**Background**

A builder of labelling and filling machines needs an inline DC gearmotor with a planetary gearhead and a built-in encoder. It turns a pulley, pinion or coupling under a servo controller that is already chosen. When a unit fails, service staff exchange it whole and don't open it on site.

**Goals**

- 8 N m continuous and 12 N m peak, in both directions.
- 380 degrees per second at rated load; ratio 120:1.
- 24 V, drawing about 80 W at rated load.
- Encoder with 500 lines per motor turn and an index, over RS-422.
- Backlash at the shaft of 1.5 degrees at most.
- No magnetic detents at creeping speed.
- Shaft load of 120 N across at mid-length and 80 N along.
- Exchange with hand tools and no adjustment.

**Constraints**

- At most 50 mm in diameter, 195 mm behind the mounting face (loose lead aside) and 1.2 kg.
- Mount: pilot 25 h7, 3 mm long, and four M4 screws on a 32 mm circle.
- Shaft: 8 mm, 20 mm long beyond the pilot, with a DIN 6885 key 3 x 3 x 14.
- Lead of at least 250 mm with a size 2 push-pull plug, 14 contacts.
- The controller has a two-wire motor output, a 5 V encoder supply and separate current limits for driving and braking.
- The machine needs no holding torque when power is off.
- Dry indoor use up to 35 °C, on a metal mount of about 2 K/W.
- 1,000 units a year. This is a premium component: performance in the space comes before price, but price is still compared.
- The maker is a drive builder with a general machine shop, sheet-metal work, gear cutting, electronics assembly and a moulding partner. Foundries, platers, heat treaters and catalogue suppliers are within reach.

The designer's answer:

**What the motor has to give**

I start at the shaft. At 380 degrees per second the output turns at 63 rpm, so 8 N m is 53 W. Three gear stages should pass about 70%, an estimate until tested. The motor then owes 8 / 120 / 0.7 = 95 mN m at 7,600 rpm, which is 76 W. A winding that runs free at 8,000 rpm on 24 V gives 24 / 838 = 0.029 N m per ampere, so rated load takes 3.3 A, or 79 W.

For 12 N m when driving, the limit is 12 / 120 / 0.7 / 0.029 = 5 A. When the load drives the motor, friction helps the brake, and 12 x 0.7 / 120 / 0.029 = 2.4 A already puts 12 N m on the shaft. The two limits must be set separately, from the measured efficiency.

**120:1 inside a slim tube**

Two stages would save a carrier and three planets. Each would need about 11:1. With the largest ring that the 50 mm limit allows, about 43 mm on the pitch circle, the sun shrinks to 4.3 mm. At 12 N m and 10 mm of width its flanks would see about 1,040 MPa, and neighbouring planets would clear each other by about half a millimetre. I take three stages, 6 x 5 x 4, in a 42 mm housing.

The middle and output stages share module 0.5 and a 72-tooth ring, so one broach cuts both straight into the housing. The first stage can't share it: 6:1 would want a sun of 14.4 teeth. It gets module 0.4, an 18-tooth pinion and its own 90-tooth ring, pressed in.

The output stage sets the strength. Its pins lie at 12 mm radius, so each carries 12 / (3 x 0.012) = 333 N and each mesh 167 N. On 10 mm of face, the sun and planet flanks see about 790 MPa and the ring about 460 MPa, if the planets share evenly. Case-hardened flanks bear about 1,500 MPa, tempered ones 700. Tooth roots see 167 / (10 x 0.5) x 4.3 = 144 MPa; a planet's, bent both ways, bear about 300. Suns and planets are therefore hobbed in 16MnCr5 and case-hardened. The rings stay in 42CrMo4 that is bought tempered; they see no furnace after broaching and keep their roundness.

The pins are 4 mm needle rollers, pressed into one carrier plate. The load acts 5.35 mm from where the plate's grip begins, under the hole's chamfer: 333 x 5.35 / 6.28 = 284 MPa, a small part of a hardened roller's 2,000 MPa; its fatigue is to be tested. A second plate would add length for little gain. The first two carriers have no bearings of their own. Pilots with 0.2 mm of play locate them loosely, and the meshes centre them. A 0.5 mm spring-steel washer backs each set of planets.

**Getting 12 N m out to the mount**

The rings react on the housing, and the housing must pass that to the bolted face. Screws through a 1.5 mm wall would be a poor path for it. I press the front flange in with 0.09 mm of interference over 12.5 mm between the chamfers, which I estimate holds at least 20 N m at the loose end of the tolerances. The four radial M3 screws at the rear then carry only the motor's reaction, 0.14 N m, and its weight.

Two 608 bearings sit in the flange, 8 mm between centres. With 120 N at mid-shaft, 22.8 mm ahead of the rear one, the front one carries 120 x 22.8 / 8 = 342 N. A 608 is rated at about 3.3 kN, which gives more than 200,000 h at 63 rpm. A bore circlip between the outer rings takes the 80 N both ways.

The shaft is hardened 420 stainless. It drives from the last carrier through two flats, since a plain press fit on 10 mm could slip at the loose end of its tolerances. The given key is the tight spot: 8 N m is 2,000 N at the shaft's surface, on 11 x 1.31 mm of keyway side, or 139 MPa; at 12 N m it is 208 MPa, and C45 yields at 340.

**A rotor without iron**

A slotted iron rotor would be cheaper, but its teeth pull towards the magnets and give the detents that the brief forbids. I use a self-supporting winding, 29 x 24 x 46 mm, round a fixed neodymium tube of 23 mm. A steel tube of 40 mm outside and 30 mm inside closes the flux, with 0.5 mm of air on each side of the winding. Each side of the wall returns about 0.32 mWb through 5 x 36 mm, just under 1.8 T.

The winding hangs from one end on a PPS hub moulded round the shaft. The hub's 7 mm seat is turned true to the journals; with 0.03 mm of play the far end can stand off by 0.03 / 7 x 46 = 0.2 mm, inside the 0.5 mm gap. The 6 mm shaft runs in two 626 bearings, preloaded by a wave washer.

Nothing is to be adjusted, so the parts set the brush timing. A pin clocks the magnet to the motor flange, two clock the flange to the tube, and a moulded peg clocks the brush cap to the tube. The flange stands 0.2 mm ahead of the tube, so the motor screws clamp the flange alone and don't pull on its bond.

**Brush dust beside a sensor**

The encoder sits behind the brushes. An optical disc there would need a clean chamber. A magnet on the shaft's end under an angle sensor doesn't mind dust, so I take that. Moulded plugs close the brush tunnels and seat the springs, which give about 1.2 N on a new brush and 0.7 N after 2 mm of wear.

The lead holds ten cores: two for the motor, two for 5 V and six for signals. They end in blade receptacles and a keyed plug, with slack behind the board. A square neck on the lead's bush lies in a slot of the lid and can't turn; a flange inside takes the pull.

**Making and closing it**

At 1,000 a year, turning suits the round metal pieces. Laser cutting makes the washers and terminals without a press tool. The hub, cap, plugs, cover and lid repeat enough shape to pay for moulds; bearing and winding seats are turned afterwards, because moulding alone won't hold them true. The adapter is turned aluminium, with the motor screws entering from the gear side.

The magnet, flange and tube come first. The rotor slides in from behind, then the front bearing and circlip. The cap follows with its brushes drawn back, and the tube's rim is rolled over it. Next come the rear bearing, springs and plugs, then pinion, adapter and encoder. The lead is plugged in while everything is open; the cover is open at both ends and passes over it. The gearhead is loaded from its output end backwards, joined by the radial screws, and a heat-shrink sleeve closes the rear. In the machine, a unit is changed by the guard over it, four screws, one plug and the pulley, pinion or coupling on its shaft.

**Check against the brief**

- Diameter: met, 45 of 50 mm over the sleeve's bulge.
- Length behind the mounting face: met, 174.8 of 195 mm to the lead bush.
- Mass: estimated at 1.05 kg; to be weighed.
- 8 and 12 N m: the gear stresses above allow both; to be tested for endurance.
- Speed: to be tested. Free speed is 67 rpm; holding 63 leaves 1.2 V at 3.3 A, so winding, brushes and lead together may have 0.36 ohm when hot.
- 80 W: to be tested, since it rests on the 70%.
- Ratio: met, 6 x 5 x 4 = 120. Encoder: laid out for 500 lines with index, or 240,000 counts per output turn, but its sensor and RS-422 driver aren't in the model yet and must be chosen.
- Backlash: to be tested. The output stage gives (0.04 + 0.05) / 12 rad = 0.43 degrees at drawn sizes; I expect under 1.2 in all with tolerances.
- Detents: met, as no toothed iron turns past the magnet.
- Shaft loads: met by the bearings, and by the circlips with 80 / 4.9 = 16 MPa on the weaker groove. There the shaft itself sees 139 MPa of twist at 12 N m and 31 MPa of bending; its fatigue, with that notch and the keyway, has to be worked out.
- Mount, shaft, key and plug: met, drawn to the brief's sizes. Controller's connections: the lead has the ten cores that they need, but the RS-422 driver must still be chosen. Lead: met, about 320 mm.
- Exchange without adjustment: met at the unit. The machine must find its zero again, since the encoder's index isn't timed to the key.
- Heat: to be tested. The rated load loses 26 W. I expect the motor tube to rise by about 65 K, to 100 °C in a 35 °C room, close to the encoder plug's 105 °C. The heat test must be run with the machine's guard on.
- Safe to touch: missed. Bare steel that hot burns at a touch. A yellow band of hot-surface signs, 15 mm wide, runs round the motor tube and warns whoever opens the machine, but it keeps no hand off. Before release the machine needs a guard that lets air through and bears the same sign. Within the 50 mm, a guard with a 1 mm wall would stand only 1.5 mm off the sleeve's bulge, too close for air to pass freely. It therefore needs room outside them, which the buyer has to confirm. Its distance and openings have to be worked out, so that no finger reaches the steel and the encoder plug stays under its 105 °C. The model doesn't have this guard yet.
- Price: not costed; quotes for 1,000 a year are still needed.

Some weak spots stay open. There is no thermistor, and a stalled motor can break the gears if the current limits are set wrongly. The buyer has to confirm both limits, and that the controller cuts a lasting overload; if it doesn't, a thermistor must be added. A drive that reverses often under full load should clamp the shaft as well as use the key; we must ask whether this one does. The output has only bearing shields, no seal, which suits dry use alone. The brushes are soldered in behind the rolled rim and can't be changed, so their wear ends the motor's life; how soon has to be tested.

design.py (build123d, millimetres) builds the pieces and their assembly, and ends with product, the parts list, where each made piece names the folder of its shop programs. Its other words: bodies: what moves as one, the first standing still; joins: how the copies of a body hold; joints: a tree, each at 0 in the pose drawn; couples: gears, screws, belts and cables; cables: drawn only; order: each copy with the way it comes from, and how far; show: about six seconds of the product at work; stands: false if it is held, hung or bolted down; mounted: what a wall, door or bench holds; planet: wheels on a carrier; in_place: wound, tied or threaded where it sits; yearly: how many are made in a year; spec: the ratings, loads, sizes and flows of such a product; drives: what moves each axis; tools: tool points with their payload. Part 1 of 2:

FILE: design.py
"""Inline DC gearmotor: 40 mm coreless motor, three-stage 120:1 planetary gearhead, 500-line magnetic encoder.

Every round piece is built about its own z axis. Names that end in _X are stations along the
product's axis, from the rear edge of the gear housing, forward positive.
"""
import math
from collections import namedtuple
from functools import cache

from build123d import *


# ---- General
EDGE = 0.3  # usual broken edge and lead-in
LEAD_IN = 0.5  # lead-in of the large seats
M3, M3_CLEAR, M3_PITCH = 3, 3.4, 0.5
SEAT_PLAY = 0.02  # of a bonded outer ring in its seat, so that the bearing keeps its clearance

# ---- Gear housing
GEARHEAD_D = 42
HOUSING_L = 60
HOUSING_REAR_EDGE = 0.15
HOUSING_BORE = 39  # H7 at both ends
ROLL = 10
RADIAL_SCREWS = 4
RADIAL_SCREW_X = 4
RADIAL_SINK_D = 6
RADIAL_HEAD_D, RADIAL_HEAD_H, RADIAL_SLOT_W, RADIAL_SLOT_DEPTH = 5.5, 1.5, 0.8, 0.7  # ISO 2009 M3
RADIAL_SCREW_L = 6

# ---- Gear stages, 6 x 5 x 4 = 120
Stage = namedtuple("Stage", "module sun planet ring width carrier_t carrier_bore hub_press pin_l")  # hub_press: of the next sun or the output shaft in the carrier
STAGES = INPUT, MIDDLE, OUTPUT = (
    Stage(0.4, 18, 36, 90, 6, 4, 7, 0.03, 9.8),
    Stage(0.5, 18, 27, 72, 7, 5, 9, 0.04, 11.8),
    Stage(0.5, 24, 24, 72, 10, 5, 10, 0.04, 13.8),
)
PLANETS = 3
PRESSURE_ANGLE = 20
BACKLASH = 0.02  # taken off each tooth's thickness
TOOTH_EDGE = 0.2  # chamfer at the ends of the teeth
FLOAT = 0.05  # end play on each side of a planet
PIN_D = 4  # needle rollers, DIN 5402-3, which are never over their nominal length
PIN_SUNK = 0.1  # under the carrier's front face: no pin reaches a thrust washer
PIN_HOLE = 3.98  # reamed for a press fit
PLANET_BORE = 4.05  # reamed 4, and honed after hardening to run on the stock pin
CARRIER_D = 32
DRIVE_FLATS = 8  # two flats take the output carrier's torque into the shaft
PILOT_BORE, PILOT_BORE_DEPTH = 3, 3.2  # each sun runs on a pilot of the one before
PILOT_D, PILOT_L = 2.8, 2.5  # the play lets a carrier centre itself in the mesh
WASHER_D, WASHER_BORE, WASHER_T = 34.6, 14, 0.5
INPUT_RING_L = 7
RING_PRESS = 0.05
PINION_L, PINION_BORE, PINION_PRESS = 7, 4, 0.02

# ---- Front flange and output shaft
SPIGOT_D, SPIGOT_L = 25, 3  # mounting pilot, h7, drawn at its nominal size
FLANGE_PRESS = 0.09  # this fit takes the whole reaction of the output torque
MOUNT_HOLES, MOUNT_CIRCLE, MOUNT_THREAD, MOUNT_DEPTH = 4, 32, 4, 8
MOUNT_DRILL, MOUNT_DRILL_DEPTH = 3.3, 10.5
SHAFT_D, SHAFT_OUT = 8, 20
COLLAR_D, COLLAR_L = 12, 0.8
CENTRE_HOLE_D = 2.5  # 60 degrees, in the shaft's end
KEY_W, KEY_L, KEYWAY_DEPTH, KEY_EDGE = 3, 14, 1.8, 0.2  # DIN 6885 A 3 x 3 x 14
KEYWAY_W = 2.98  # P9
KEY_TURN = 60  # from the first planet pin
Bearing = namedtuple("Bearing", "bore outer width inner_ring shield")
OUTPUT_BEARING = Bearing(8, 22, 7, 12.5, 17.8)  # 608-2Z
MOTOR_BEARING = Bearing(6, 19, 6, 10.2, 15.2)  # 626-2Z
OUTPUT_SEAT_D = OUTPUT_BEARING.outer + SEAT_PLAY  # the housing's grip closes it by 0.01
SHIELD_SET_BACK = 0.3
Circlip = namedtuple("Circlip", "groove slot t lug back hole gap")
OUTPUT_CLIP = Circlip(7.6, 0.9, 0.8, 3.2, 1.5, 1.2, 1.8)  # DIN 471 8 x 0.8
MOTOR_CLIP = Circlip(5.7, 0.8, 0.7, 2.7, 1.3, 1.2, 1.5)  # DIN 471 6 x 0.7
BORE_CLIP = Circlip(23, 1.1, 1, 4.2, 2.5, 2, 5.1)  # DIN 472 22 x 1
SPACER_D, SPACER_BORE = 12, 8.1
SHIM_D, SHIM_T = 14, 0.2  # DIN 988

# ---- Adapter
ADAPTER_BAND = 5.5
ADAPTER_SPIGOT_D, ADAPTER_SPIGOT_L = 38.97, 7
ADAPTER_BORE = 14
ADAPTER_RECESS_DEPTH = 3
RADIAL_TAP_DEPTH, RADIAL_DRILL_DEPTH, M3_DRILL = 5.5, 7.5, 2.5
MOTOR_SCREWS, MOTOR_SCREW_CIRCLE, MOTOR_SCREW_TURN, MOTOR_SCREW_L = 4, 28, 45, 12
COUNTERBORE_D, COUNTERBORE_DEPTH = 6, 5.5

# ---- Motor stator
MOTOR_D = 40
TUBE_L, TUBE_BORE = 59, 30  # each side of the wall returns 0.32 mWb, under 1.8 T
TUBE_SEAT_D = 34  # takes the motor flange
TUBE_SET_BACK = 0.2  # behind the flange's face, so that the motor screws clamp the flange alone and don't pull on its bond
RIM_T, RIM_BORE = 0.8, 36.6  # rolled over the brush cap
MOTOR_FLANGE_T = 7
MOTOR_PILOT_D, MOTOR_PILOT_L, MOTOR_PILOT_PLAY = 22, 2.5, 0.03
MOTOR_SEAT_D = MOTOR_BEARING.outer + SEAT_PLAY
BEARING_RELIEF_D, BEARING_RELIEF_L = 15.5, 1
MAGNET_D, MAGNET_BORE, MAGNET_L = 23, 12, 36
MAGNET_STOP_D, MAGNET_STOP_L = 14, 3.5  # narrow, so that it shunts little flux
MAGNET_SLEEVE_BORE = 7
MAGNET_PLAY, FLANGE_PLAY, DISC_PLAY = 0.1, 0.04, 0.03  # of the glued seats, on the diameter

# ---- Brush timing: a pin clocks the magnet to the flange, two the flange to the tube, and a peg the brush cap to the tube
POLE_TURN = 110  # the line of poles and brushes, from the first pin in the tube
STATOR_PIN_D, STATOR_PIN_L, STATOR_PIN_WALL, STATOR_PIN_SLOT = 2, 6, 0.4, 0.24  # ISO 8752
TUBE_PIN_TURNS, TUBE_PIN_SUNK, TUBE_PIN_DEPTH = (0, 90), 0.2, 4  # the depth is that of the holes in the flange
MAGNET_PIN_Z, MAGNET_PIN_R = 1.6, 10  # behind the stop, and its outer end
MAGNET_NOTCH_W, MAGNET_NOTCH_L = 2.1, 3  # ground across the north pole's end
PEG_R, PEG_D, PEG_L, PEG_HOLE, PEG_HOLE_DEPTH = 17.2, 2.4, 2.5, 2.5, 3

# ---- Rotor
WINDING_D, WINDING_BORE, WINDING_L = 29, 24, 46  # 0.5 of air on each side
TAP_W, TAP_T, TAP_FOOT = 0.8, 0.6, 2  # the winding's leads to the bars
DISC_SEAT_L, DISC_GAP = 7, 1  # the winding's seat on the hub, and its distance from the magnet
DISC_FLANGE_D, DISC_FLANGE_T = 26, 2  # the shoulder that squares the winding
DISC_BOSS_D, DISC_RIM_BORE, DISC_WEB_T = 11, 19.6, 2.5
BALANCE_DEPTH = 2.5  # the groove in the hub's back that takes the balancing putty
BARS, COMMUTATOR_D, BAR_L, COMMUTATOR_PRESS = 13, 13, 10, 0.02
BAR_GAP, BAR_UNDERCUT = 0.5, 0.5
BAR_HEAD_R, BAR_FOOT_R, BAR_NECK_W, BAR_FOOT_W = 5.6, 4.5, 0.7, 1.1  # dovetail
SHAFT_FLAT_L, SHAFT_FLAT_DEPTH = 6, 0.4  # keys the hub to the shaft
SHAFT_TAIL_D, SHAFT_TAIL_L, SHAFT_LAND = 3.98, 4.5, 1.2  # the land stands behind the rear circlip

# ---- Brush cap, from its front face backward; the brushes lie on its y axis
CAP_FLANGE_D, CAP_FLANGE_T, CAP_PLAY = 38.4, 2.5, 0.04
CAP_D, CAP_BORE, CAP_DEPTH, CAP_WALL = 36, 31.8, 10, 2
CAP_BOSS_D, CAP_HOLE = 23, 15
DRAFT = 0.6
BRUSH_T, BRUSH_W, BRUSH_L, BRUSH_PLAY = 4, 5, 6, 0.2  # it may wear by 2
BRUSH_Z = 6.4
BRUSH_BOX_R, BRUSH_BOX_WALL = 7.6, 1.5
SPRING_D, SPRING_WIRE, SPRING_COILS, SPRING_FREE = 3.6, 0.25, 5, 9.5  # 1.2 N on a new brush, 0.7 N on a worn one
BRUSH_PLUG_R, BRUSH_PLUG_W, BRUSH_PLUG_T, BRUSH_PLUG_PRESS = 16.5, 6, 1.5, 0.08  # seats the spring and shuts the tunnel
SPRING_PIP_L = 1.2  # the spring sticks on it
PIGTAIL_D, PIGTAIL_R, PIGTAIL_Z = 0.8, 11.3, 5.2  # it leaves the brush's side, clear of the spring
PIGTAIL_BOW = (7, 12, 6.5)  # the top of its slack
WINDOW_R, WINDOW_Z = 12.8, 6.2  # the pigtail's way through the wall of the brush box
TERMINAL_R, TERMINAL_TURN = 13.8, 35
TERMINAL_W, TERMINAL_T, TERMINAL_L, TERMINAL_PRESS = 3.8, 0.8, 6.8, 0.08  # its shoulders bear on the inside of the back wall
TAB_W, TAB_L = 2.8, 12  # DIN 46244 blade 2.8 x 0.8
FORK_W = 1  # the brush's pigtail is soldered into it
LUG_W, LUG_L, LUG_H = 1.6, 0.8, 0.4  # staked up behind the pad, so that the terminal can't be pushed in
SLOT_PLAY = 0.1  # on the terminal's thickness
TERMINAL_PAD_W, TERMINAL_PAD_H = 6, 2
WAVE_D, WAVE_BORE, WAVE_T, WAVE_H = 18.6, 15.3, 0.25, 1  # 1.9 high when free
POST_R, POST_D, POST_CORE_D = 13.5, 7.2, 3.2
INSERT_D, INSERT_L, INSERT_HOLE_DEPTH = 4, 6, 8

# ---- Encoder: a magnet on the shaft's end turns under a sensor in the middle of the board
BOARD_D, BOARD_T, BOARD_HOLE = 35, 1.6, 3.2
NOTCH_W, NOTCH_R, NOTCH_CORNER = 5, 11.2, 1  # over the motor terminals
ENCODER_MAGNET_D, ENCODER_MAGNET_T = 6, 2.5
SENSOR_ROOM = 2  # from magnet to board: 1.2 of sensor and 0.8 of air
ENCODER_HUB_D, ENCODER_HUB_L, HUB_BORE = 10, 9, 4
SET_SCREW_D, SET_SCREW_L, SET_SCREW_Z, SET_SCREW_TURN = 2.5, 3, 2.5, 90
SOCKET_R = 10.5  # opposite the lead
SOCKET_SIZE, SOCKET_WALL, SOCKET_PITCH = (13.25, 4.25, 4.05), 0.5, 1.25  # JST GH, 8 ways
ENCODER_PLUG_L, CONTACT_GRIP = 6.3, 0.03
STANDOFF_L, STANDOFF_AF, STANDOFF_STUD = 8, 5.5, 6
RECEPTACLE_SIZE, RECEPTACLE_GRIP, RECEPTACLE_BARREL = (3.8, 1.8, 6.5), 6, (2.2, 5.5)

# ---- Rear cover and its lid, from the cover's mouth backward
COVER_X, COVER_L = -61.5, 45.5  # over the lid
COVER_WALL, COVER_CORNER, COVER_PLAY = 1.6, 3, 0.3
COVER_D = 40.4
COVER_BEAD_D, COVER_MOUTH_D = 42.8, 42  # the bead makes the bulge in the sleeve
COVER_BEAD_FROM, COVER_BEAD_TO, COVER_BEAD_END = 2, 6, 10
LIP_L, LIP_T, LIP_PLAY = 2.5, 1.3, 0.2  # centres the lid in the cover
WELL_D, WELL_WALL, COVER_SCREW_L = 6.2, 1.3, 6

# ---- Sleeve and tape
SLEEVE_X, SLEEVE_T = -52.5, 1.1
SLEEVE_RISE_X, SLEEVE_FALL_X = -58, -73.5  # the ends of the bulge
SLEEVE_LIP_L, SLEEVE_LIP_H = 1.2, 0.3  # the bead that its glue makes at the front edge
SLEEVE_MOUTH_D = 33.6  # where it curls over the lid
TAPE_X, TAPE_W, TAPE_T = -49.8, 15, 0.1  # wide enough for the hot-surface signs printed on it
TAPE_LAP, TAPE_LAP_TURN = 40, 210  # degrees of overlap, and where its end lies

# ---- Lead, bush and plug
LEAD_D = 5
MOTOR_CORE_D, SIGNAL_CORE_D = 1.3, 0.8
BUSH_R, BUSH_TURN = 12, 120  # on the lid
BUSH_D, BUSH_H, BUSH_EDGE = 8.6, 7.8, 1.5
NECK_W, NECK_CORNER = 7, 1  # the bush's square neck, in a slot that is open to the lid's rim
ANCHOR_W, ANCHOR_T, BUSH_PAD_W = 11, 3, 9.5  # its flanges inside and outside the lid
BUSH_ARM_D, BUSH_ARM_L, BUSH_ARM_H = 7, 13, 3.8
PLUG_AT, PLUG_HEADING, PLUG_RISE = (142, -7.5, 7.3), 98, 1
PLUG_NOSE_D, PLUG_NOSE_L, PLUG_BORE, PLUG_LIP_L = 12, 8, 10, 1.2  # push-pull size 2
PLUG_SEAM_D, PLUG_SEAM_W = 11, 0.15  # between the inner shell and the nose ring
PLUG_D, PLUG_BAND_L = 13.8, 5
PLUG_L = 21
PLUG_WINDOW, PLUG_WINDOW_Z, PLUG_WINDOW_TURN = (3.6, 2), 4.4, 55
INSULATOR_Z, INSULATOR_STEP, INSULATOR_L, INSULATOR_TURN = 1.5, 4.5, 10, 130
CONTACT_D, CONTACT_PITCH, CONTACT_ROWS = 0.9, 2, ((1, 4), (2.8, 3))  # each row's distance from the step, and its contacts
BOOT_T, BOOT_SHOULDER_L = 0.4, 8
TAIL_D, TAIL_BEND_R, TAIL_BEND, TAIL_TURN = 6.4, 32, 35, 40  # the boot's tail follows the lead

# ---- Stations that follow from the sizes
AXIS_Z = COVER_BEAD_D / 2 + SLEEVE_T
WASHER_X, PLANET_X, CARRIER_X = {}, {}, {}
station = ADAPTER_SPIGOT_L
for each in STAGES:
    WASHER_X[each] = station
    PLANET_X[each] = WASHER_X[each] + WASHER_T + FLOAT
    CARRIER_X[each] = PLANET_X[each] + each.width + FLOAT
    station = CARRIER_X[each] + each.carrier_t + FLOAT
INPUT_RING_X = ADAPTER_SPIGOT_L + 2 * FLOAT
TEETH_X = INPUT_RING_X + INPUT_RING_L
FLANGE_X = CARRIER_X[OUTPUT] + OUTPUT.carrier_t + COLLAR_L
FLANGE_L = HOUSING_L - FLANGE_X
BORE_CLIP_X = FLANGE_X + OUTPUT_BEARING.width
FRONT_BEARING_X = BORE_CLIP_X + BORE_CLIP.t
SHIM_X = FRONT_BEARING_X + OUTPUT_BEARING.width
OUTPUT_CLIP_X = SHIM_X + SHIM_T
SHAFT_TIP_X = HOUSING_L + SPIGOT_L + SHAFT_OUT
KEY_X = SHAFT_TIP_X - SHAFT_OUT / 2
OUTPUT_SHAFT_L = SHAFT_TIP_X - CARRIER_X[OUTPUT]
MOTOR_X = -ADAPTER_BAND
MOTOR_NOSE_X = MOTOR_X + MOTOR_PILOT_L
MAGNET_X = MOTOR_X - MOTOR_FLANGE_T - MAGNET_STOP_L
DISC_X = MAGNET_X - MAGNET_L - DISC_GAP
HUB_L = DISC_SEAT_L + DISC_FLANGE_T
CAP_X = MOTOR_X - TUBE_L + RIM_T + CAP_FLANGE_T
CAP_TURN = POLE_TURN - 90 - ROLL
CAP_BACK = CAP_DEPTH + CAP_WALL
CAP_BOSS_TOP = CAP_BACK + WAVE_H + MOTOR_BEARING.width
TUNNEL_FROM = BRUSH_Z - (BRUSH_W + BRUSH_PLAY) / 2
SPRING_FITTED = BRUSH_PLUG_R - COMMUTATOR_D / 2 - BRUSH_L
TERMINAL_Z = CAP_DEPTH - TERMINAL_L
FORK_L = PIGTAIL_Z + PIGTAIL_D / 2 - TERMINAL_Z
ENCODER_HUB_Z = CAP_BOSS_TOP + MOTOR_CLIP.slot + SHAFT_LAND  # it stops on the shaft's shoulder
POST_TOP = ENCODER_HUB_Z + ENCODER_HUB_L + SENSOR_ROOM
POST_CORE_TOP = POST_TOP - INSERT_HOLE_DEPTH - CAP_WALL
BOARD_TOP = POST_TOP + BOARD_T
SOCKET_TURN = BUSH_TURN + 180
PINION_X = CARRIER_X[INPUT] - 4 * FLOAT - PINION_L
MOTOR_SHAFT_X = CAP_X - ENCODER_HUB_Z - SHAFT_TAIL_L  # its rear end
MOTOR_SHAFT_L = PINION_X + PINION_L + PILOT_L - MOTOR_SHAFT_X
COVER_STEP = COVER_X - MOTOR_X + TUBE_L + COVER_PLAY  # its shoulder behind the motor tube
LID_Z = COVER_L - COVER_CORNER
WELL_FLOOR = COVER_X - (CAP_X - BOARD_TOP - STANDOFF_L)
REAR_X = COVER_X - COVER_L

UP = (Align.CENTER, Align.CENTER, Align.MIN)
DOWN = (Align.CENTER, Align.CENTER, Align.MAX)


def ratio(stage):
    return 1 + stage.ring / stage.sun


def orbit(stage):
    """The radius of a stage's planet pins."""
    return stage.module * (stage.sun + stage.planet) / 2


def tip_d(module, teeth):
    return module * (teeth + 2)


def ring_bore(stage):
    return stage.module * (stage.ring - 2)


def sun_width(stage):
    """A sun reaches from its carrier, through the thrust washer, to just short of the next carrier."""
    return WASHER_T + stage.width + FLOAT


def lean(length):
    return length * math.tan(math.radians(DRAFT))


def polar(radius, degrees):
    return radius * math.cos(math.radians(degrees)), radius * math.sin(math.radians(degrees))


# ---- Features that many pieces share
def boss(d, start, end, mode=Mode.ADD):
    """A cylinder on the z axis."""
    with Locations((0, 0, start)):
        Cylinder(d / 2, end - start, align=UP, mode=mode)


def bore(d, start, end):
    boss(d, start, end, Mode.SUBTRACT)


def rims(builder, *places):
    """The circular edges at these (diameter, z)."""
    circles = builder.edges().filter_by(GeomType.CIRCLE)
    return [e for e in circles if any(abs(2 * e.radius - d) < 1e-4 and abs(e.arc_center.Z - z) < 1e-4 for d, z in places)]


def drilled(d, depth):
    """A blind hole with its 118 degree point, from the current places downward."""
    Cylinder(d / 2, depth, align=DOWN, mode=Mode.SUBTRACT)
    with Locations((0, 0, -depth)):
        Cone(0, d / 2, d / 2 / math.tan(math.radians(59)), align=DOWN, mode=Mode.SUBTRACT)


def pilot_hole():
    """In the end face at z = 0, for the pilot of the gear before."""
    with Locations(Rotation(180, 0, 0)):
        drilled(PILOT_BORE, PILOT_BORE_DEPTH)


def radial(radius, z, count):
    """Places round the z axis whose own z points outward and whose own x lies along the axis."""
    return [Rotation(0, 0, k * 360 / count) * Location((radius, 0, z), (0, 90, 0)) for k in range(count)]


def spoke(radius, z, turn):
    """One such place, at an angle."""
    return Rotation(0, 0, turn) * radial(radius, z, 1)[0]


def flank(module, teeth, start, end, thicker, steps=4):
    """Points on the involute of the tooth that stands on +x, from one radius to another."""
    alpha = math.radians(PRESSURE_ANGLE)
    pitch = module * teeth / 2
    base = pitch * math.cos(alpha)
    at_base = (math.pi * module / 2 + thicker) / (2 * pitch) + math.tan(alpha) - alpha
    first, last = (math.sqrt(max((r / base) ** 2 - 1, 0)) for r in (start, end))
    rolls = [first + (last - first) * k / steps for k in range(steps + 1)]
    return [polar(base * math.hypot(1, t), math.degrees(at_base - t + math.atan(t))) for t in rolls]


@cache
def toothed(module, teeth, root, tip, thicker):
    """A disc with involute teeth, the first on +x."""
    side = flank(module, teeth, root, tip, thicker)
    other = [(x, -y) for x, y in side]
    foot = [tuple(v * (root - module) / math.hypot(*p) for v in p) for p in (side[0], other[0])]
    with BuildSketch() as tooth:
        with BuildLine():
            Spline(*side)
            ThreePointArc(side[-1], (tip, 0), other[-1])
            Spline(*other)
            Polyline(side[0], *foot, other[0])
        make_face()
    with BuildSketch() as wheel:
        Circle(root)
        with PolarLocations(0, teeth):
            add(tooth.sketch)
    return wheel.sketch


def outer_teeth(module, teeth):
    """What the hob leaves standing; the blank gives the tips."""
    pitch = module * teeth / 2
    return toothed(module, teeth, pitch - 1.25 * module, pitch + 1.1 * module, -BACKLASH)


def inner_teeth(stage):
    """What the broach takes away; the bore gives the tips."""
    pitch = stage.module * stage.ring / 2
    return toothed(stage.module, stage.ring, pitch - 1.1 * stage.module, pitch + 1.25 * stage.module, BACKLASH)


# ---- Gearhead
def make_gear_housing():
    with BuildPart() as housing:
        boss(GEARHEAD_D, 0, HOUSING_L)
        bore(ring_bore(OUTPUT), 0, HOUSING_L)
        bore(HOUSING_BORE, 0, TEETH_X)
        bore(HOUSING_BORE, FLANGE_X, HOUSING_L)
        chamfer(rims(housing, (GEARHEAD_D, HOUSING_L)), LEAD_IN)
        chamfer(rims(housing, (GEARHEAD_D, 0)), HOUSING_REAR_EDGE)
        chamfer(rims(housing, (HOUSING_BORE, 0), (HOUSING_BORE, HOUSING_L)), EDGE)
        extrude(inner_teeth(OUTPUT), HOUSING_L, mode=Mode.SUBTRACT)  # ring of the middle and output stages
        with Locations(*radial(GEARHEAD_D / 2, RADIAL_SCREW_X, RADIAL_SCREWS)):
            CounterSinkHole(M3_CLEAR / 2, RADIAL_SINK_D / 2, depth=GEARHEAD_D - HOUSING_BORE, counter_sink_angle=90)
    return housing.part


def make_input_ring():
    d = HOUSING_BORE + RING_PRESS
    with BuildPart() as ring:
        boss(d, 0, INPUT_RING_L)
        bore(ring_bore(INPUT), 0, INPUT_RING_L)
        chamfer(rims(ring, (d, 0), (d, INPUT_RING_L)), EDGE)
        extrude(inner_teeth(INPUT), INPUT_RING_L, mode=Mode.SUBTRACT)
    return ring.part


def make_front_flange():
    d, top, seat = HOUSING_BORE + FLANGE_PRESS, FLANGE_L + SPIGOT_L, OUTPUT_SEAT_D
    groove = OUTPUT_BEARING.width + (BORE_CLIP.t - BORE_CLIP.slot) / 2
    with BuildPart() as flange:
        boss(d, 0, FLANGE_L)
        boss(SPIGOT_D, FLANGE_L, top)
        bore(seat, 0, top)
        bore(BORE_CLIP.groove, groove, groove + BORE_CLIP.slot)
        chamfer(rims(flange, (d, 0)), LEAD_IN)
        chamfer(rims(flange, (d, FLANGE_L), (SPIGOT_D, top), (seat, 0), (seat, top)), EDGE)
        with Locations((0, 0, FLANGE_L)), PolarLocations(MOUNT_CIRCLE / 2, MOUNT_HOLES, 45):
            drilled(MOUNT_DRILL, MOUNT_DRILL_DEPTH)
            CounterSinkHole(MOUNT_THREAD / 2, MOUNT_THREAD / 2 + TOOTH_EDGE, depth=MOUNT_DEPTH, counter_sink_angle=90)
    return flange.part


def make_output_shaft():
    seat, collar = OUTPUT.carrier_bore + OUTPUT.hub_press, OUTPUT.carrier_t
    groove = OUTPUT_CLIP_X - CARRIER_X[OUTPUT]
    with BuildPart() as shaft:
        boss(seat, 0, collar)
        boss(COLLAR_D, collar, collar + COLLAR_L)
        boss(SHAFT_D, collar + COLLAR_L, groove)
        boss(OUTPUT_CLIP.groove, groove, groove + OUTPUT_CLIP.slot)
        boss(SHAFT_D, groove + OUTPUT_CLIP.slot, OUTPUT_SHAFT_L)
        pilot_hole()
        chamfer(rims(shaft, (seat, 0), (PILOT_BORE, 0)), EDGE)
        chamfer(rims(shaft, (SHAFT_D, OUTPUT_SHAFT_L)), LEAD_IN)
        with PolarLocations((DRIVE_FLATS + OUTPUT.hub_press) / 2, 2, 90):
            Box(seat, seat, collar, align=(Align.MIN, Align.CENTER, Align.MIN), mode=Mode.SUBTRACT)
        with Locations((0, 0, OUTPUT_SHAFT_L)):
            Cone(0, CENTRE_HOLE_D / 2, CENTRE_HOLE_D / 2 / math.tan(math.radians(30)), align=DOWN, mode=Mode.SUBTRACT)
        with BuildSketch(Plane.YZ.offset(SHAFT_D / 2)):
            with Locations((0, KEY_X - CARRIER_X[OUTPUT])):
                SlotOverall(KEY_L, KEYWAY_W, rotation=90)
        extrude(amount=-KEYWAY_DEPTH, mode=Mode.SUBTRACT)
    return shaft.part


def carrier(stage, flats=None):
    mouth = stage.carrier_bore / 2 + EDGE
    with BuildPart() as plate:
        boss(CARRIER_D, 0, stage.carrier_t)
        with BuildSketch():
            Circle(stage.carrier_bore / 2)
            if flats:
                Rectangle(CARRIER_D, flats, rotation=KEY_TURN, mode=Mode.INTERSECT)
        extrude(amount=stage.carrier_t, mode=Mode.SUBTRACT)
        with Locations((0, 0, stage.carrier_t)):
            Cone(0, mouth, mouth, align=DOWN, mode=Mode.SUBTRACT)  # lead-in
        with PolarLocations(orbit(stage), PLANETS):
            Cylinder(PIN_HOLE / 2, stage.carrier_t, align=UP, mode=Mode.SUBTRACT)
        chamfer(rims(plate, (CARRIER_D, 0), (CARRIER_D, stage.carrier_t), (PIN_HOLE, 0)), EDGE)
    return plate.part


def make_input_carrier():
    return carrier(INPUT)


def make_middle_carrier():
    return carrier(MIDDLE)


def make_output_carrier():
    return carrier(OUTPUT, DRIVE_FLATS)


def sun(stage, before):
    """The sun of a stage, with the stub that is pressed into the carrier of the stage before."""
    stub, tip = before.carrier_bore + before.hub_press, tip_d(stage.module, stage.sun)
    start, end = before.carrier_t, before.carrier_t + sun_width(stage)
    with BuildPart() as gear:
        boss(stub, 0, start)
        boss(tip, start, end)
        boss(PILOT_D, end, end + PILOT_L)
        pilot_hole()
        chamfer(rims(gear, (stub, 0), (PILOT_BORE, 0), (PILOT_D, end + PILOT_L)), EDGE)
        chamfer(rims(gear, (tip, end)), TOOTH_EDGE)
        extrude(outer_teeth(stage.module, stage.sun), end + PILOT_L, mode=Mode.INTERSECT)
    return gear.part


def make_middle_sun():
    return sun(MIDDLE, INPUT)


def make_output_sun():
    return sun(OUTPUT, MIDDLE)


def spur_gear(module, teeth, width, hole):
    tip = tip_d(module, teeth)
    with BuildPart() as gear:
        boss(tip, 0, width)
        bore(hole, 0, width)
        chamfer(rims(gear, (tip, 0), (tip, width)), TOOTH_EDGE)
        chamfer(rims(gear, (hole, 0), (hole, width)), EDGE)
        extrude(outer_teeth(module, teeth), width, mode=Mode.INTERSECT)
    return gear.part


def make_motor_pinion():
    return spur_gear(INPUT.module, INPUT.sun, PINION_L, PINION_BORE)


def make_input_planet():
    return spur_gear(INPUT.module, INPUT.planet, INPUT.width, PLANET_BORE)


def make_middle_planet():
    return spur_gear(MIDDLE.module, MIDDLE.planet, MIDDLE.width, PLANET_BORE)


def make_output_planet():
    return spur_gear(OUTPUT.module, OUTPUT.planet, OUTPUT.width, PLANET_BORE)


def flat_ring(d, hole, thickness):
    with BuildPart() as ring:
        with BuildSketch():
            Circle(d / 2)
            Circle(hole / 2, mode=Mode.SUBTRACT)
        extrude(amount=thickness)
    return ring.part


def make_thrust_washer():
    return flat_ring(WASHER_D, WASHER_BORE, WASHER_T)


def make_bearing_spacer():
    return flat_ring(SPACER_D, SPACER_BORE, BORE_CLIP.t)


def make_adapter():
    recess = MOTOR_X + ADAPTER_RECESS_DEPTH
    with BuildPart() as adapter:
        boss(GEARHEAD_D, MOTOR_X, 0)
        boss(ADAPTER_SPIGOT_D, 0, ADAPTER_SPIGOT_L)
        bore(ADAPTER_BORE, MOTOR_X, ADAPTER_SPIGOT_L)
        bore(MOTOR_PILOT_D, MOTOR_X, recess)
        chamfer(rims(adapter, (GEARHEAD_D, MOTOR_X), (MOTOR_PILOT_D, MOTOR_X), (ADAPTER_BORE, ADAPTER_SPIGOT_L)), EDGE)
        chamfer(rims(adapter, (GEARHEAD_D, 0)), HOUSING_REAR_EDGE)
        chamfer(rims(adapter, (ADAPTER_SPIGOT_D, ADAPTER_SPIGOT_L)), LEAD_IN)
        with Locations((0, 0, ADAPTER_SPIGOT_L)), PolarLocations(MOTOR_SCREW_CIRCLE / 2, MOTOR_SCREWS, MOTOR_SCREW_TURN):
            CounterBoreHole(M3_CLEAR / 2, COUNTERBORE_D / 2, COUNTERBORE_DEPTH)
        with Locations(*radial(ADAPTER_SPIGOT_D / 2, RADIAL_SCREW_X, RADIAL_SCREWS)):
            drilled(M3_DRILL, RADIAL_DRILL_DEPTH)
            CounterSinkHole(M3 / 2, M3_CLEAR / 2, depth=RADIAL_TAP_DEPTH, counter_sink_angle=90)
    return adapter.part


# ---- Motor
def make_motor_tube(rolled=True):
    """From the motor's face backward. Before the rim is rolled in, the same metal stands on as a thin lip."""
    rim = TUBE_L - RIM_T
    lip = RIM_T * (MOTOR_D**2 - RIM_BORE**2) / (MOTOR_D**2 - CAP_FLANGE_D**2)
    end = TUBE_L if rolled else rim + round(lip, 1)
    with BuildPart() as tube:
        boss(MOTOR_D, TUBE_SET_BACK, end)
        bore(TUBE_BORE, 0, end)
        bore(TUBE_SEAT_D, 0, MOTOR_FLANGE_T)
        bore(CAP_FLANGE_D, rim - CAP_FLANGE_T, rim if rolled else end)
        chamfer(rims(tube, (MOTOR_D, TUBE_SET_BACK), (TUBE_SEAT_D, TUBE_SET_BACK), (TUBE_BORE, rim - CAP_FLANGE_T)), EDGE)
        with Locations((*polar(PEG_R, POLE_TURN), rim - CAP_FLANGE_T)):
            drilled(PEG_HOLE, PEG_HOLE_DEPTH)
        with Locations(*[spoke(MOTOR_D / 2, MOTOR_FLANGE_T / 2, turn) for turn in TUBE_PIN_TURNS]):
            Hole(STATOR_PIN_D / 2, (MOTOR_D - TUBE_BORE) / 2)
        if rolled:
            bore(RIM_BORE, rim, end)
            fillet(rims(tube, (MOTOR_D, end)), LEAD_IN)
    return tube.part


def make_motor_flange():
    """From its front face backward, with the sleeve that carries the magnet."""
    d, pilot, sleeve = TUBE_SEAT_D - FLANGE_PLAY, MOTOR_PILOT_D - MOTOR_PILOT_PLAY, MAGNET_BORE - MAGNET_PLAY
    stop = MOTOR_FLANGE_T + MAGNET_STOP_L
    seat, end = MOTOR_BEARING.width - MOTOR_PILOT_L, stop + MAGNET_L
    with BuildPart() as flange:
        boss(pilot, -MOTOR_PILOT_L, 0)
        boss(d, 0, MOTOR_FLANGE_T)
        boss(MAGNET_STOP_D, MOTOR_FLANGE_T, stop)
        boss(sleeve, stop, end)
        bore(MAGNET_SLEEVE_BORE, -MOTOR_PILOT_L, end)
        bore(MOTOR_SEAT_D, -MOTOR_PILOT_L, seat)
        bore(BEARING_RELIEF_D, seat, seat + BEARING_RELIEF_L)
        chamfer(rims(flange, (pilot, -MOTOR_PILOT_L), (MOTOR_SEAT_D, -MOTOR_PILOT_L), (d, 0), (d, MOTOR_FLANGE_T)), EDGE)
        chamfer(rims(flange, (sleeve, end), (MAGNET_SLEEVE_BORE, end)), LEAD_IN)
        with Locations(Rotation(180, 0, 0)), PolarLocations(MOTOR_SCREW_CIRCLE / 2, MOTOR_SCREWS, MOTOR_SCREW_TURN):
            CounterSinkHole(M3 / 2, M3_CLEAR / 2, depth=MOTOR_FLANGE_T, counter_sink_angle=90)
        with Locations(*[spoke(d / 2, MOTOR_FLANGE_T / 2, turn) for turn in TUBE_PIN_TURNS]):
            drilled(STATOR_PIN_D, TUBE_PIN_DEPTH)
        with Locations(spoke(sleeve / 2, stop + MAGNET_PIN_Z, POLE_TURN)):
            Hole(STATOR_PIN_D / 2, sleeve / 2)
    return flange.part


def on_motor_shaft(x):
    """A station as a distance from the motor shaft's rear end."""
    return x - MOTOR_SHAFT_X


MOTOR_GROOVES = (on_motor_shaft(CAP_X - CAP_BOSS_TOP) - MOTOR_CLIP.slot, on_motor_shaft(MOTOR_NOSE_X))


def make_motor_shaft():
    d, seat = MOTOR_BEARING.bore, PINION_BORE + PINION_PRESS
    step = on_motor_shaft(PINION_X)
    with BuildPart() as shaft:
        boss(SHAFT_TAIL_D, 0, SHAFT_TAIL_L)
        boss(d, SHAFT_TAIL_L, step)
        boss(seat, step, step + PINION_L)
        boss(PILOT_D, step + PINION_L, MOTOR_SHAFT_L)
        chamfer(rims(shaft, (SHAFT_TAIL_D, 0), (d, SHAFT_TAIL_L), (d, step), (seat, step + PINION_L), (PILOT_D, MOTOR_SHAFT_L)), EDGE)
        for start in MOTOR_GROOVES:
            bore(d, start, start + MOTOR_CLIP.slot)
            boss(MOTOR_CLIP.groove, start, start + MOTOR_CLIP.slot)
        with Locations((d / 2, 0, on_motor_shaft(DISC_X - HUB_L / 2))):
            Box(2 * SHAFT_FLAT_DEPTH, d, SHAFT_FLAT_L, mode=Mode.SUBTRACT)
    return shaft.part


def make_commutator_hub(stock=0.0):
    """Moulded round the shaft, and turned on it. stock: what the moulding has more on the winding's seat and shoulder."""
    seat, shoulder = (WINDING_BORE - DISC_PLAY) / 2 + stock, DISC_SEAT_L - stock
    boss_r, rim_r, back = DISC_BOSS_D / 2, DISC_RIM_BORE / 2, HUB_L - BALANCE_DEPTH
    front = back - DISC_WEB_T
    with BuildPart() as hub:
        with BuildSketch(Plane.XZ) as section:
            Polygon(
                (0, 0), (boss_r, 0), (boss_r + lean(front), front), (rim_r - lean(front), front), (rim_r, 0), (seat, 0),
                (seat + (2 * lean(shoulder) if stock else 0), shoulder), (DISC_FLANGE_D / 2 - 2 * lean(DISC_FLANGE_T), shoulder), (DISC_FLANGE_D / 2, HUB_L),
                (rim_r, HUB_L), (rim_r - lean(BALANCE_DEPTH), back), (boss_r + lean(BALANCE_DEPTH), back), (boss_r, HUB_L), (0, HUB_L), align=None)
            fillet([v for v in section.vertices() if min(abs(v.Y - front), abs(v.Y - back)) < 1e-6], 2 * EDGE)
        revolve(axis=Axis.Z)
        if not stock:
            chamfer(rims(hub, (2 * seat, 0)), EDGE)
        bore(MOTOR_BEARING.bore, 0, HUB_L)
        with Locations((MOTOR_BEARING.bore / 2, 0, HUB_L / 2)):
            Box(2 * SHAFT_FLAT_DEPTH, MOTOR_BEARING.bore * 2 / 3, SHAFT_FLAT_L)  # fills the shaft's flat
    return hub.part


def brush_tunnel(width):
    """The section of the way that a brush slides in, on the plane through the axis."""
    with BuildSketch(Plane.XZ) as section:
        with Locations((0, BRUSH_Z)):
            Rectangle(width, BRUSH_W + BRUSH_PLAY)
    return section.sketch


def make_brush_cap(stock=0.0):
    """It shuts the brush chamber all round. stock: what the moulding has more on the flange's rim and in the bearing seat, which are turned."""
    box_top, box_w = TUNNEL_FROM - BRUSH_BOX_WALL, BRUSH_T + BRUSH_PLAY + 2 * BRUSH_BOX_WALL
    rim, seat, slant = (CAP_FLANGE_D - CAP_PLAY) / 2 + stock, MOTOR_BEARING.outer / 2 - stock, lean(1) if stock else 0
    with BuildPart() as cap:
        with BuildSketch(Plane.XZ):
            Polygon(
                (CAP_BORE / 2, 0), (rim + slant * CAP_FLANGE_T, 0), (rim, CAP_FLANGE_T),
                (CAP_D / 2, CAP_FLANGE_T), (CAP_D / 2 - lean(CAP_BACK - CAP_FLANGE_T), CAP_BACK),
                (CAP_BOSS_D / 2, CAP_BACK), (CAP_BOSS_D / 2 - lean(CAP_BOSS_TOP - CAP_BACK), CAP_BOSS_TOP),
                (MOTOR_BEARING.outer / 2 + EDGE, CAP_BOSS_TOP), (seat, CAP_BOSS_TOP - EDGE - stock), (seat - slant * MOTOR_BEARING.width, CAP_BACK),
                (CAP_HOLE / 2, CAP_BACK), (CAP_HOLE / 2, CAP_DEPTH), (CAP_BORE / 2 - lean(CAP_DEPTH), CAP_DEPTH), align=None)
        revolve(axis=Axis.Z)
        if not stock:
            chamfer(rims(cap, (2 * rim, 0)), EDGE)
        with Locations((0, PEG_R, 0)):  # timing peg
            Cylinder(PEG_D / 2, PEG_L, align=DOWN)
        chamfer(rims(cap, (PEG_D, -PEG_L)), EDGE)
        with BuildSketch(Plane.XY.offset(CAP_DEPTH)):  # brush boxes
            with PolarLocations(BRUSH_BOX_R, 2, 90):
                Rectangle(CAP_BORE / 2 + EDGE - BRUSH_BOX_R, box_w, align=(Align.MIN, Align.CENTER))
        extrude(amount=CAP_DEPTH - box_top, dir=(0, 0, -1), taper=DRAFT)
        with Locations((0, 0, CAP_BACK)), PolarLocations(POST_R, 2):  # posts for the board
            Cone(POST_D / 2, POST_D / 2 - lean(POST_TOP - CAP_BACK), POST_TOP - CAP_BACK, align=UP)
        with Locations((0, 0, POST_TOP)), PolarLocations(POST_R, 2):
            Hole(INSERT_D / 2, INSERT_HOLE_DEPTH)
        with Locations((0, 0, CAP_DEPTH)), PolarLocations(POST_R, 2):
            Cone(POST_CORE_D / 2, POST_CORE_D / 2 - lean(POST_CORE_TOP - CAP_DEPTH), POST_CORE_TOP - CAP_DEPTH, align=UP, mode=Mode.SUBTRACT)
        with BuildSketch(Plane.XY.offset(CAP_BACK)):  # pads that lengthen the terminals' slots
            with PolarLocations(TERMINAL_R, 2, TERMINAL_TURN):
                Rectangle(TERMINAL_PAD_W, TERMINAL_T + 2 * BRUSH_BOX_WALL)
        extrude(amount=TERMINAL_PAD_H, taper=DRAFT)
        extrude(brush_tunnel(BRUSH_T + BRUSH_PLAY), CAP_D, both=True, mode=Mode.SUBTRACT)
        with Locations((0, 0, BRUSH_Z)), PolarLocations(BRUSH_PLUG_R, 2, 90):  # seats of the plugs
            Box(CAP_D, BRUSH_PLUG_W, BRUSH_W + BRUSH_PLAY, align=(Align.MIN, Align.CENTER, Align.CENTER), mode=Mode.SUBTRACT)
        with PolarLocations(0, 2), Locations(((BRUSH_T + BRUSH_PLAY) / 2, 0, 0)):  # windows for the pigtails
            Box(BRUSH_BOX_WALL, WINDOW_R, WINDOW_Z, align=(Align.MIN, Align.MIN, Align.MIN), mode=Mode.SUBTRACT)
        with Locations((0, 0, CAP_DEPTH)), PolarLocations(TERMINAL_R, 2, TERMINAL_TURN):
            Box(TAB_W - TERMINAL_PRESS, TERMINAL_T + SLOT_PLAY, CAP_WALL + TERMINAL_PAD_H, align=UP, mode=Mode.SUBTRACT)
    return cap.part


def make_brush_spring():
    return flat_ring(SPRING_D, SPRING_D - 2 * SPRING_WIRE, SPRING_FITTED)


def make_brush_plug():
    """The spring bears on z = 0; the rear cover passes close over the plug's back."""
    pip = SPRING_D - 2 * SPRING_WIRE
    with BuildPart() as plug:
        Box(BRUSH_W + BRUSH_PLAY, BRUSH_PLUG_W + BRUSH_PLUG_PRESS, BRUSH_PLUG_T, align=UP)
        chamfer(plug.edges().group_by(Axis.Z)[0], EDGE)
        boss(pip, -SPRING_PIP_L, 0)
        chamfer(rims(plug, (pip, -SPRING_PIP_L)), EDGE)
    return plug.part


def terminal_corners():
    """One side of the terminal, from the root of its fork to the tip of its blade."""
    return [(FORK_W / 2, FORK_L), (FORK_W / 2, LEAD_IN), (FORK_W / 2 + LEAD_IN, 0), (TERMINAL_W / 2, 0), (TERMINAL_W / 2, TERMINAL_L),
            (TAB_W / 2, TERMINAL_L), (TAB_W / 2, TERMINAL_L + TAB_L - LEAD_IN), (TAB_W / 2 - LEAD_IN, TERMINAL_L + TAB_L)]


def make_terminal(staked=True):
    side = terminal_corners()
    with BuildPart() as terminal:
        with BuildSketch():
            Polygon(*side, *[(-x, y) for x, y in reversed(side)], align=None)
        extrude(amount=TERMINAL_T)
        if staked:
            with Locations((0, TERMINAL_L + CAP_WALL + TERMINAL_PAD_H + LUG_L, 0)):
                Box(LUG_W, LUG_L, LUG_H, align=(Align.CENTER, Align.MIN, Align.MIN), mode=Mode.SUBTRACT)
                Box(LUG_W, LUG_L, LUG_H, align=(Align.CENTER, Align.MAX, Align.MAX))
    return terminal.part


# ---- Encoder and rear cover
def make_encoder_hub():
    """It keeps the encoder's magnet off the steel shaft."""
    pocket = ENCODER_MAGNET_D + MAGNET_PLAY
    with BuildPart() as hub:
        boss(ENCODER_HUB_D, 0, ENCODER_HUB_L)
        bore(HUB_BORE, 0, ENCODER_HUB_L)
        bore(pocket, ENCODER_HUB_L - ENCODER_MAGNET_T, ENCODER_HUB_L)
        chamfer(rims(hub, (ENCODER_HUB_D, 0), (HUB_BORE, 0), (ENCODER_HUB_D, ENCODER_HUB_L), (pocket, ENCODER_HUB_L)), EDGE)
        with Locations(*radial(ENCODER_HUB_D / 2, SET_SCREW_Z, 1)):
            Hole(SET_SCREW_D / 2, ENCODER_HUB_D / 2)
    return hub.part


def make_encoder_board():
    """It also parts the turning hub from the room where the lead's cores lie."""
    with BuildPart() as board:
        with BuildSketch():
            Circle(BOARD_D / 2)
            with PolarLocations(POST_R, 2):
                Circle(BOARD_HOLE / 2, mode=Mode.SUBTRACT)
            with PolarLocations(NOTCH_R, 2, TERMINAL_TURN):
                RectangleRounded(BOARD_D, NOTCH_W, NOTCH_CORNER, align=(Align.MIN, Align.CENTER), mode=Mode.SUBTRACT)
        extrude(amount=BOARD_T)
    return board.part


def cover_radius(z):
    """Outside, behind the bead."""
    return COVER_D / 2 - lean(z - COVER_BEAD_END)


def cover_outline(end):
    """The cover's outside as (radius, z), from its mouth on."""
    return [(COVER_MOUTH_D / 2, 0), (COVER_BEAD_D / 2, COVER_BEAD_FROM), (COVER_BEAD_D / 2 - lean(COVER_BEAD_TO - COVER_BEAD_FROM), COVER_BEAD_TO),
            (COVER_D / 2, COVER_BEAD_END), (cover_radius(end), end)]


LIP_R = cover_radius(LID_Z) - COVER_WALL - LIP_PLAY / 2


def make_rear_cover():
    """Open at both ends, so that it passes over the lead when all is plugged in."""
    mouth, rear = (MOTOR_D + COVER_PLAY) / 2, cover_radius(LID_Z) - COVER_WALL
    with BuildPart() as cover:
        with BuildSketch(Plane.XZ):
            Polygon(*cover_outline(LID_Z), (rear, LID_Z), (cover_radius(COVER_STEP) - COVER_WALL, COVER_STEP),
                    (mouth - lean(COVER_STEP), COVER_STEP), (mouth, 0), align=None)
        revolve(axis=Axis.Z)
        chamfer(rims(cover, (2 * mouth, 0)), TOOTH_EDGE)
        chamfer(rims(cover, (2 * (cover_radius(COVER_STEP) - COVER_WALL), COVER_STEP)), LEAD_IN)
    return cover.part


def lead_slot(width, reach, turn):
    """A strip from behind the lead out to a radius, about the cover's axis."""
    with BuildSketch() as strip:
        with PolarLocations(BUSH_R - width / 2, 1, turn):
            RectangleRounded(COVER_D, width, NECK_CORNER, align=(Align.MIN, Align.CENTER))
        Circle(reach, mode=Mode.INTERSECT)
    return strip.sketch


def make_cover_lid():
    """It stands on the standoffs, holds the cover, and anchors the lead."""
    floor, lip = COVER_L - COVER_WALL, LID_Z - LIP_L
    with BuildPart() as lid:
        with BuildSketch(Plane.XZ) as section:
            Polygon((LIP_R - LIP_T, lip), (LIP_R - lean(LIP_L), lip), (LIP_R, LID_Z), (cover_radius(LID_Z), LID_Z), (cover_radius(COVER_L), COVER_L), (0, COVER_L),
                    (0, floor), (LIP_R - LIP_T - lean(floor - lip), floor), align=None)
            fillet(section.vertices().group_by(Axis.Y)[-1].sort_by(Axis.X)[-1], COVER_CORNER - FLOAT)
            fillet(section.vertices().filter_by_position(Axis.Y, floor, floor).sort_by(Axis.X)[-1], 2 * EDGE)
            chamfer(section.vertices().group_by(Axis.Y)[0].sort_by(Axis.X)[-1], LEAD_IN)
        revolve(axis=Axis.Z)
        with Locations((0, 0, WELL_FLOOR)), PolarLocations(POST_R, 2):  # wells for the screw heads
            Cone(WELL_D / 2 + WELL_WALL, WELL_D / 2 + WELL_WALL + lean(floor - WELL_FLOOR), floor - WELL_FLOOR, align=UP)
        with Locations((0, 0, COVER_L)), PolarLocations(POST_R, 2):
            CounterBoreHole(M3_CLEAR / 2, WELL_D / 2, floor - WELL_FLOOR, depth=COVER_L - WELL_FLOOR)
        extrude(lead_slot(NECK_W, COVER_D, BUSH_TURN), COVER_L, mode=Mode.SUBTRACT)
        extrude(lead_slot(ANCHOR_W + LIP_PLAY, COVER_D, BUSH_TURN), floor, mode=Mode.SUBTRACT)
    return lid.part

# ---- Bought parts
def make_sleeve():
    """Heat-shrink tube as it lies on motor and cover, from the cover's mouth backward."""
    front, rise, fall = COVER_X - SLEEVE_X, COVER_X - SLEEVE_RISE_X, COVER_X - SLEEVE_FALL_X
    under, crest = cover_outline(COVER_L), (COVER_BEAD_FROM + COVER_BEAD_TO) / 2
    skin, end = MOTOR_D / 2 + SLEEVE_T, COVER_L + SLEEVE_T
    bulge = [(skin, rise), (AXIS_Z, crest), (COVER_D / 2 + SLEEVE_T, fall)]
    lip = [(skin, front + SLEEVE_LIP_L), (skin + SLEEVE_LIP_H, front + SLEEVE_LIP_L / 2), (skin - SLEEVE_LIP_H, front)]
    with BuildPart() as sleeve:
        with BuildSketch(Plane.XZ) as section:
            with BuildLine():
                Line(bulge[0], lip[0])
                ThreePointArc(*lip)
                Polyline(lip[-1], (MOTOR_D / 2, front), (MOTOR_D / 2, rise), *under,
                         (SLEEVE_MOUTH_D / 2, COVER_L), (SLEEVE_MOUTH_D / 2, end), (under[-1][0] + SLEEVE_T, end), bulge[-1])
                Spline(*bulge, tangents=[(0, 1)] * 3)
            make_face()
            fillet(section.vertices().group_by(Axis.Y)[-1].sort_by(Axis.X)[-1], COVER_CORNER + SLEEVE_T)
            fillet(section.vertices().filter_by_position(Axis.Y, COVER_L, COVER_L).sort_by(Axis.X)[-1], COVER_CORNER - FLOAT)
        revolve(axis=Axis.Z)
    return sleeve.part


def make_tape_band():
    with BuildPart() as band:
        boss(MOTOR_D + 2 * TAPE_T, 0, TAPE_W)
        bore(MOTOR_D, 0, TAPE_W)
        with BuildSketch(Plane.XZ):  # its end laps over its start
            with Locations((MOTOR_D / 2, 0)):
                Rectangle(2 * TAPE_T, TAPE_W, align=(Align.MIN, Align.MIN))
        revolve(axis=Axis.Z, revolution_arc=TAPE_LAP)
    return band.part


def make_magnet():
    """Its north pole and its notch lie on +x."""
    with BuildPart() as magnet:
        boss(MAGNET_D, 0, MAGNET_L)
        bore(MAGNET_BORE, 0, MAGNET_L)
        chamfer(magnet.edges().filter_by(GeomType.CIRCLE), EDGE)
        Box(MAGNET_D, MAGNET_NOTCH_W, MAGNET_NOTCH_L, align=(Align.MIN, Align.CENTER, Align.MIN), mode=Mode.SUBTRACT)
    return magnet.part


def make_encoder_magnet():
    with BuildPart() as magnet:
        boss(ENCODER_MAGNET_D, 0, ENCODER_MAGNET_T)
        chamfer(magnet.edges().filter_by(GeomType.CIRCLE), TOOTH_EDGE)
    return magnet.part


def make_stator_pin():
    with BuildPart() as pin:
        boss(STATOR_PIN_D, -STATOR_PIN_L, 0)
        chamfer(pin.edges().filter_by(GeomType.CIRCLE), STATOR_PIN_WALL / 2)
        bore(STATOR_PIN_D - 2 * STATOR_PIN_WALL, -STATOR_PIN_L, 0)
        Box(STATOR_PIN_SLOT, STATOR_PIN_D, STATOR_PIN_L, align=(Align.CENTER, Align.MAX, Align.MAX), mode=Mode.SUBTRACT)
    return pin.part


def make_winding():
    """A self-supporting skew winding, baked on a ground mandrel; its faced end lies on z = 0."""
    with BuildPart() as winding:
        boss(WINDING_D, -WINDING_L, 0)
        bore(WINDING_BORE, -WINDING_L, 0)
    return winding.part


def make_winding_tap():
    """From the middle of a coil, over the hub's flange, to its bar."""
    outer, inner, back = DISC_FLANGE_D / 2 + TOOTH_EDGE, COMMUTATOR_D / 2, DISC_FLANGE_T
    with BuildPart() as tap:
        with BuildSketch(Plane.XZ):
            Polygon((outer, 0), (outer + TAP_T, 0), (outer + TAP_T, back + TAP_T), (inner + TAP_T, back + TAP_T), (inner + TAP_T, back + TAP_FOOT),
                    (inner, back + TAP_FOOT), (inner, back), (outer, back), align=None)
        extrude(amount=TAP_W / 2, both=True)
    return tap.part


def make_commutator_bar():
    top, head = (polar(r, 180 / BARS - math.degrees(math.asin(BAR_GAP / 2 / r))) for r in (COMMUTATOR_D / 2, BAR_HEAD_R))
    side = [top, head, (head[0], BAR_NECK_W / 2), (BAR_FOOT_R, BAR_FOOT_W / 2)]
    other = [(x, -y) for x, y in reversed(side)]
    with BuildPart() as bar:
        with BuildSketch():
            with BuildLine():
                Polyline(*side, *other)
                ThreePointArc(other[-1], (COMMUTATOR_D / 2, 0), side[0])
            make_face()
        extrude(amount=BAR_L)
        chamfer(bar.edges().filter_by(GeomType.CIRCLE).sort_by(Axis.Z)[-1], EDGE)  # lead-in for the brushes
    return bar.part


def make_commutator_body():
    bar, hole = make_commutator_bar(), MOTOR_BEARING.bore - COMMUTATOR_PRESS
    with BuildPart() as body:
        boss(COMMUTATOR_D - 2 * BAR_UNDERCUT, 0, BAR_L)
        bore(hole, 0, BAR_L)
        chamfer(rims(body, (hole, 0)), EDGE)
        with PolarLocations(0, BARS):
            add(bar, mode=Mode.SUBTRACT)
    return body.part


def make_brush():
    """It stands on the commutator, whose axis is x."""
    with BuildPart() as brush:
        Box(BRUSH_W, BRUSH_T, COMMUTATOR_D / 2 + BRUSH_L, align=UP)
        chamfer(brush.faces().sort_by(Axis.Z)[-1].edges(), TOOTH_EDGE)
        Cylinder(COMMUTATOR_D / 2, BRUSH_W, rotation=(0, 90, 0), mode=Mode.SUBTRACT)
    return brush.part


def inner_ring(size):
    with BuildPart() as ring:
        boss(size.inner_ring, 0, size.width)
        bore(size.bore, 0, size.width)
        chamfer(rims(ring, (size.bore, 0), (size.bore, size.width)), EDGE)
    return ring.part


def outer_ring(size):
    """With the balls and the shields."""
    with BuildPart() as ring:
        boss(size.outer, 0, size.width)
        bore(size.inner_ring + 2 * FLOAT, 0, size.width)
        bore(size.shield, 0, SHIELD_SET_BACK)
        bore(size.shield, size.width - SHIELD_SET_BACK, size.width)
        chamfer(rims(ring, (size.outer, 0), (size.outer, size.width)), EDGE)
    return ring.part


def shaft_circlip(size):
    inner, wide = size.groove / 2, 2 * size.hole
    across = (size.gap + wide) / 2
    down = math.sqrt((inner + size.lug - size.hole) ** 2 - across**2)
    with BuildPart() as ring:
        with BuildSketch() as flat:
            with Locations((0, 0.2 * size.back)):
                Circle(inner + 0.8 * size.back)
            with Locations((-across, -0.6 * inner), (across, -0.6 * inner)):
                Rectangle(wide, inner + size.lug, align=(Align.CENTER, Align.MAX))
            Circle(inner + size.lug, mode=Mode.INTERSECT)
            Circle(inner, mode=Mode.SUBTRACT)
            Rectangle(size.gap, inner + 2 * size.lug, align=(Align.CENTER, Align.MAX), mode=Mode.SUBTRACT)
            fillet(flat.vertices(), 0.15 * size.back)
            with Locations((-across, -down), (across, -down)):
                Circle(size.hole / 2, mode=Mode.SUBTRACT)
        extrude(amount=size.t)
    return ring.part


def make_bore_circlip(size=BORE_CLIP):
    outer = size.groove / 2
    reach, across = outer - size.lug + size.hole, size.gap / 2 + size.hole
    turn = math.asin(across / reach)
    with BuildPart() as ring:
        with BuildSketch() as flat:
            Circle(outer + size.back)
            with Locations((0, -0.2 * size.back)):
                Circle(outer - 0.8 * size.back, mode=Mode.SUBTRACT)
            with Locations(Rotation(0, 0, math.degrees(turn))), Locations((-size.gap / 4, -outer)):
                Rectangle(2 * size.hole + size.gap / 2, 2 * size.lug)
            mirror(about=Plane.YZ)
            Circle(outer, mode=Mode.INTERSECT)
            Rectangle(size.gap, 2 * outer, align=(Align.CENTER, Align.MAX), mode=Mode.SUBTRACT)
            fillet(flat.vertices(), 0.2 * size.back)
            with Locations(*[(side * across, -reach * math.cos(turn)) for side in (-1, 1)]):
                Circle(size.hole / 2, mode=Mode.SUBTRACT)
        extrude(amount=size.t)
    return ring.part


def make_wave_washer():
    wave = (WAVE_H - WAVE_T) / 2
    edges = [Edge.make_spline([(*polar(d / 2, a), wave + wave * math.cos(math.radians(3 * a))) for a in range(0, 360, 10)], periodic=True) for d in (WAVE_BORE, WAVE_D)]
    with BuildPart() as washer:
        extrude(Face.make_surface_from_curves(*edges), amount=WAVE_T, dir=(0, 0, 1))
    return washer.part


def planet_pin(stage):
    with BuildPart() as pin:
        boss(PIN_D, 0, stage.pin_l)
        chamfer(rims(pin, (PIN_D, 0), (PIN_D, stage.pin_l)), EDGE)
    return pin.part


def make_key():
    with BuildPart() as key:
        with BuildSketch():
            SlotOverall(KEY_L, KEY_W)
        extrude(amount=KEY_W)
        chamfer(key.edges().group_by(Axis.Z)[0] + key.edges().group_by(Axis.Z)[-1], KEY_EDGE)
    return key.part


def hex_socket(across, top, depth):
    with BuildSketch(Plane.XY.offset(top)) as socket:
        RegularPolygon(across / 2, 6, major_radius=False)
    extrude(socket.sketch, -depth, mode=Mode.SUBTRACT)


def make_radial_screw():
    cone = (RADIAL_HEAD_D - M3) / 2
    with BuildPart() as screw:
        boss(RADIAL_HEAD_D, cone - RADIAL_HEAD_H, 0)
        with Locations((0, 0, -RADIAL_HEAD_H)):
            Cone(M3 / 2, RADIAL_HEAD_D / 2, cone, align=UP)
        boss(M3, -RADIAL_SCREW_L, -RADIAL_HEAD_H)
        chamfer(rims(screw, (M3, -RADIAL_SCREW_L)), EDGE)
        Box(RADIAL_SINK_D, RADIAL_SLOT_W, RADIAL_SLOT_DEPTH, align=DOWN, mode=Mode.SUBTRACT)
    return screw.part


def make_motor_screw(head_d=5.5, head_h=3, key=2.5):
    with BuildPart() as screw:
        boss(M3, -MOTOR_SCREW_L, 0)
        boss(head_d, 0, head_h)
        chamfer(rims(screw, (M3, -MOTOR_SCREW_L), (head_d, head_h)), EDGE)
        hex_socket(key, head_h, head_h / 2)
    return screw.part


def make_cover_screw(head_d=5.6, head_h=2.4, recess=(3, 0.7, 1.5)):
    with BuildPart() as screw:
        boss(M3, -COVER_SCREW_L, 0)
        boss(head_d, 0, head_h)
        fillet(rims(screw, (head_d, head_h)), head_h / 2)
        chamfer(rims(screw, (M3, -COVER_SCREW_L)), EDGE)
        with Locations((0, 0, head_h)), PolarLocations(0, 2, angular_range=180):
            Box(*recess, align=DOWN, mode=Mode.SUBTRACT)
    return screw.part


def make_set_screw(key=1.3):
    with BuildPart() as screw:
        boss(SET_SCREW_D, -SET_SCREW_L, 0)
        chamfer(rims(screw, (SET_SCREW_D, -SET_SCREW_L)), EDGE)
        hex_socket(key, 0, key)
    return screw.part


def make_standoff():
    with BuildPart() as standoff:
        with BuildSketch():
            RegularPolygon(STANDOFF_AF / 2, 6, major_radius=False, rotation=30)
        extrude(amount=STANDOFF_L)
        boss(M3, -STANDOFF_STUD, 0)
        bore(M3, STANDOFF_L - COVER_SCREW_L, STANDOFF_L)
        chamfer(rims(standoff, (M3, -STANDOFF_STUD)), EDGE)
    return standoff.part


def make_insert():
    with BuildPart() as insert:
        boss(INSERT_D, -INSERT_L, 0)
        bore(M3, -INSERT_L, 0)
    return insert.part


def make_encoder_socket():
    length, width, height = SOCKET_SIZE
    with BuildPart() as socket:
        Box(length, width, height, align=UP)
        with Locations((0, 0, 2 * SOCKET_WALL)):
            Box(length - 2 * SOCKET_WALL, width - 2 * SOCKET_WALL, height, align=UP, mode=Mode.SUBTRACT)
    return socket.part
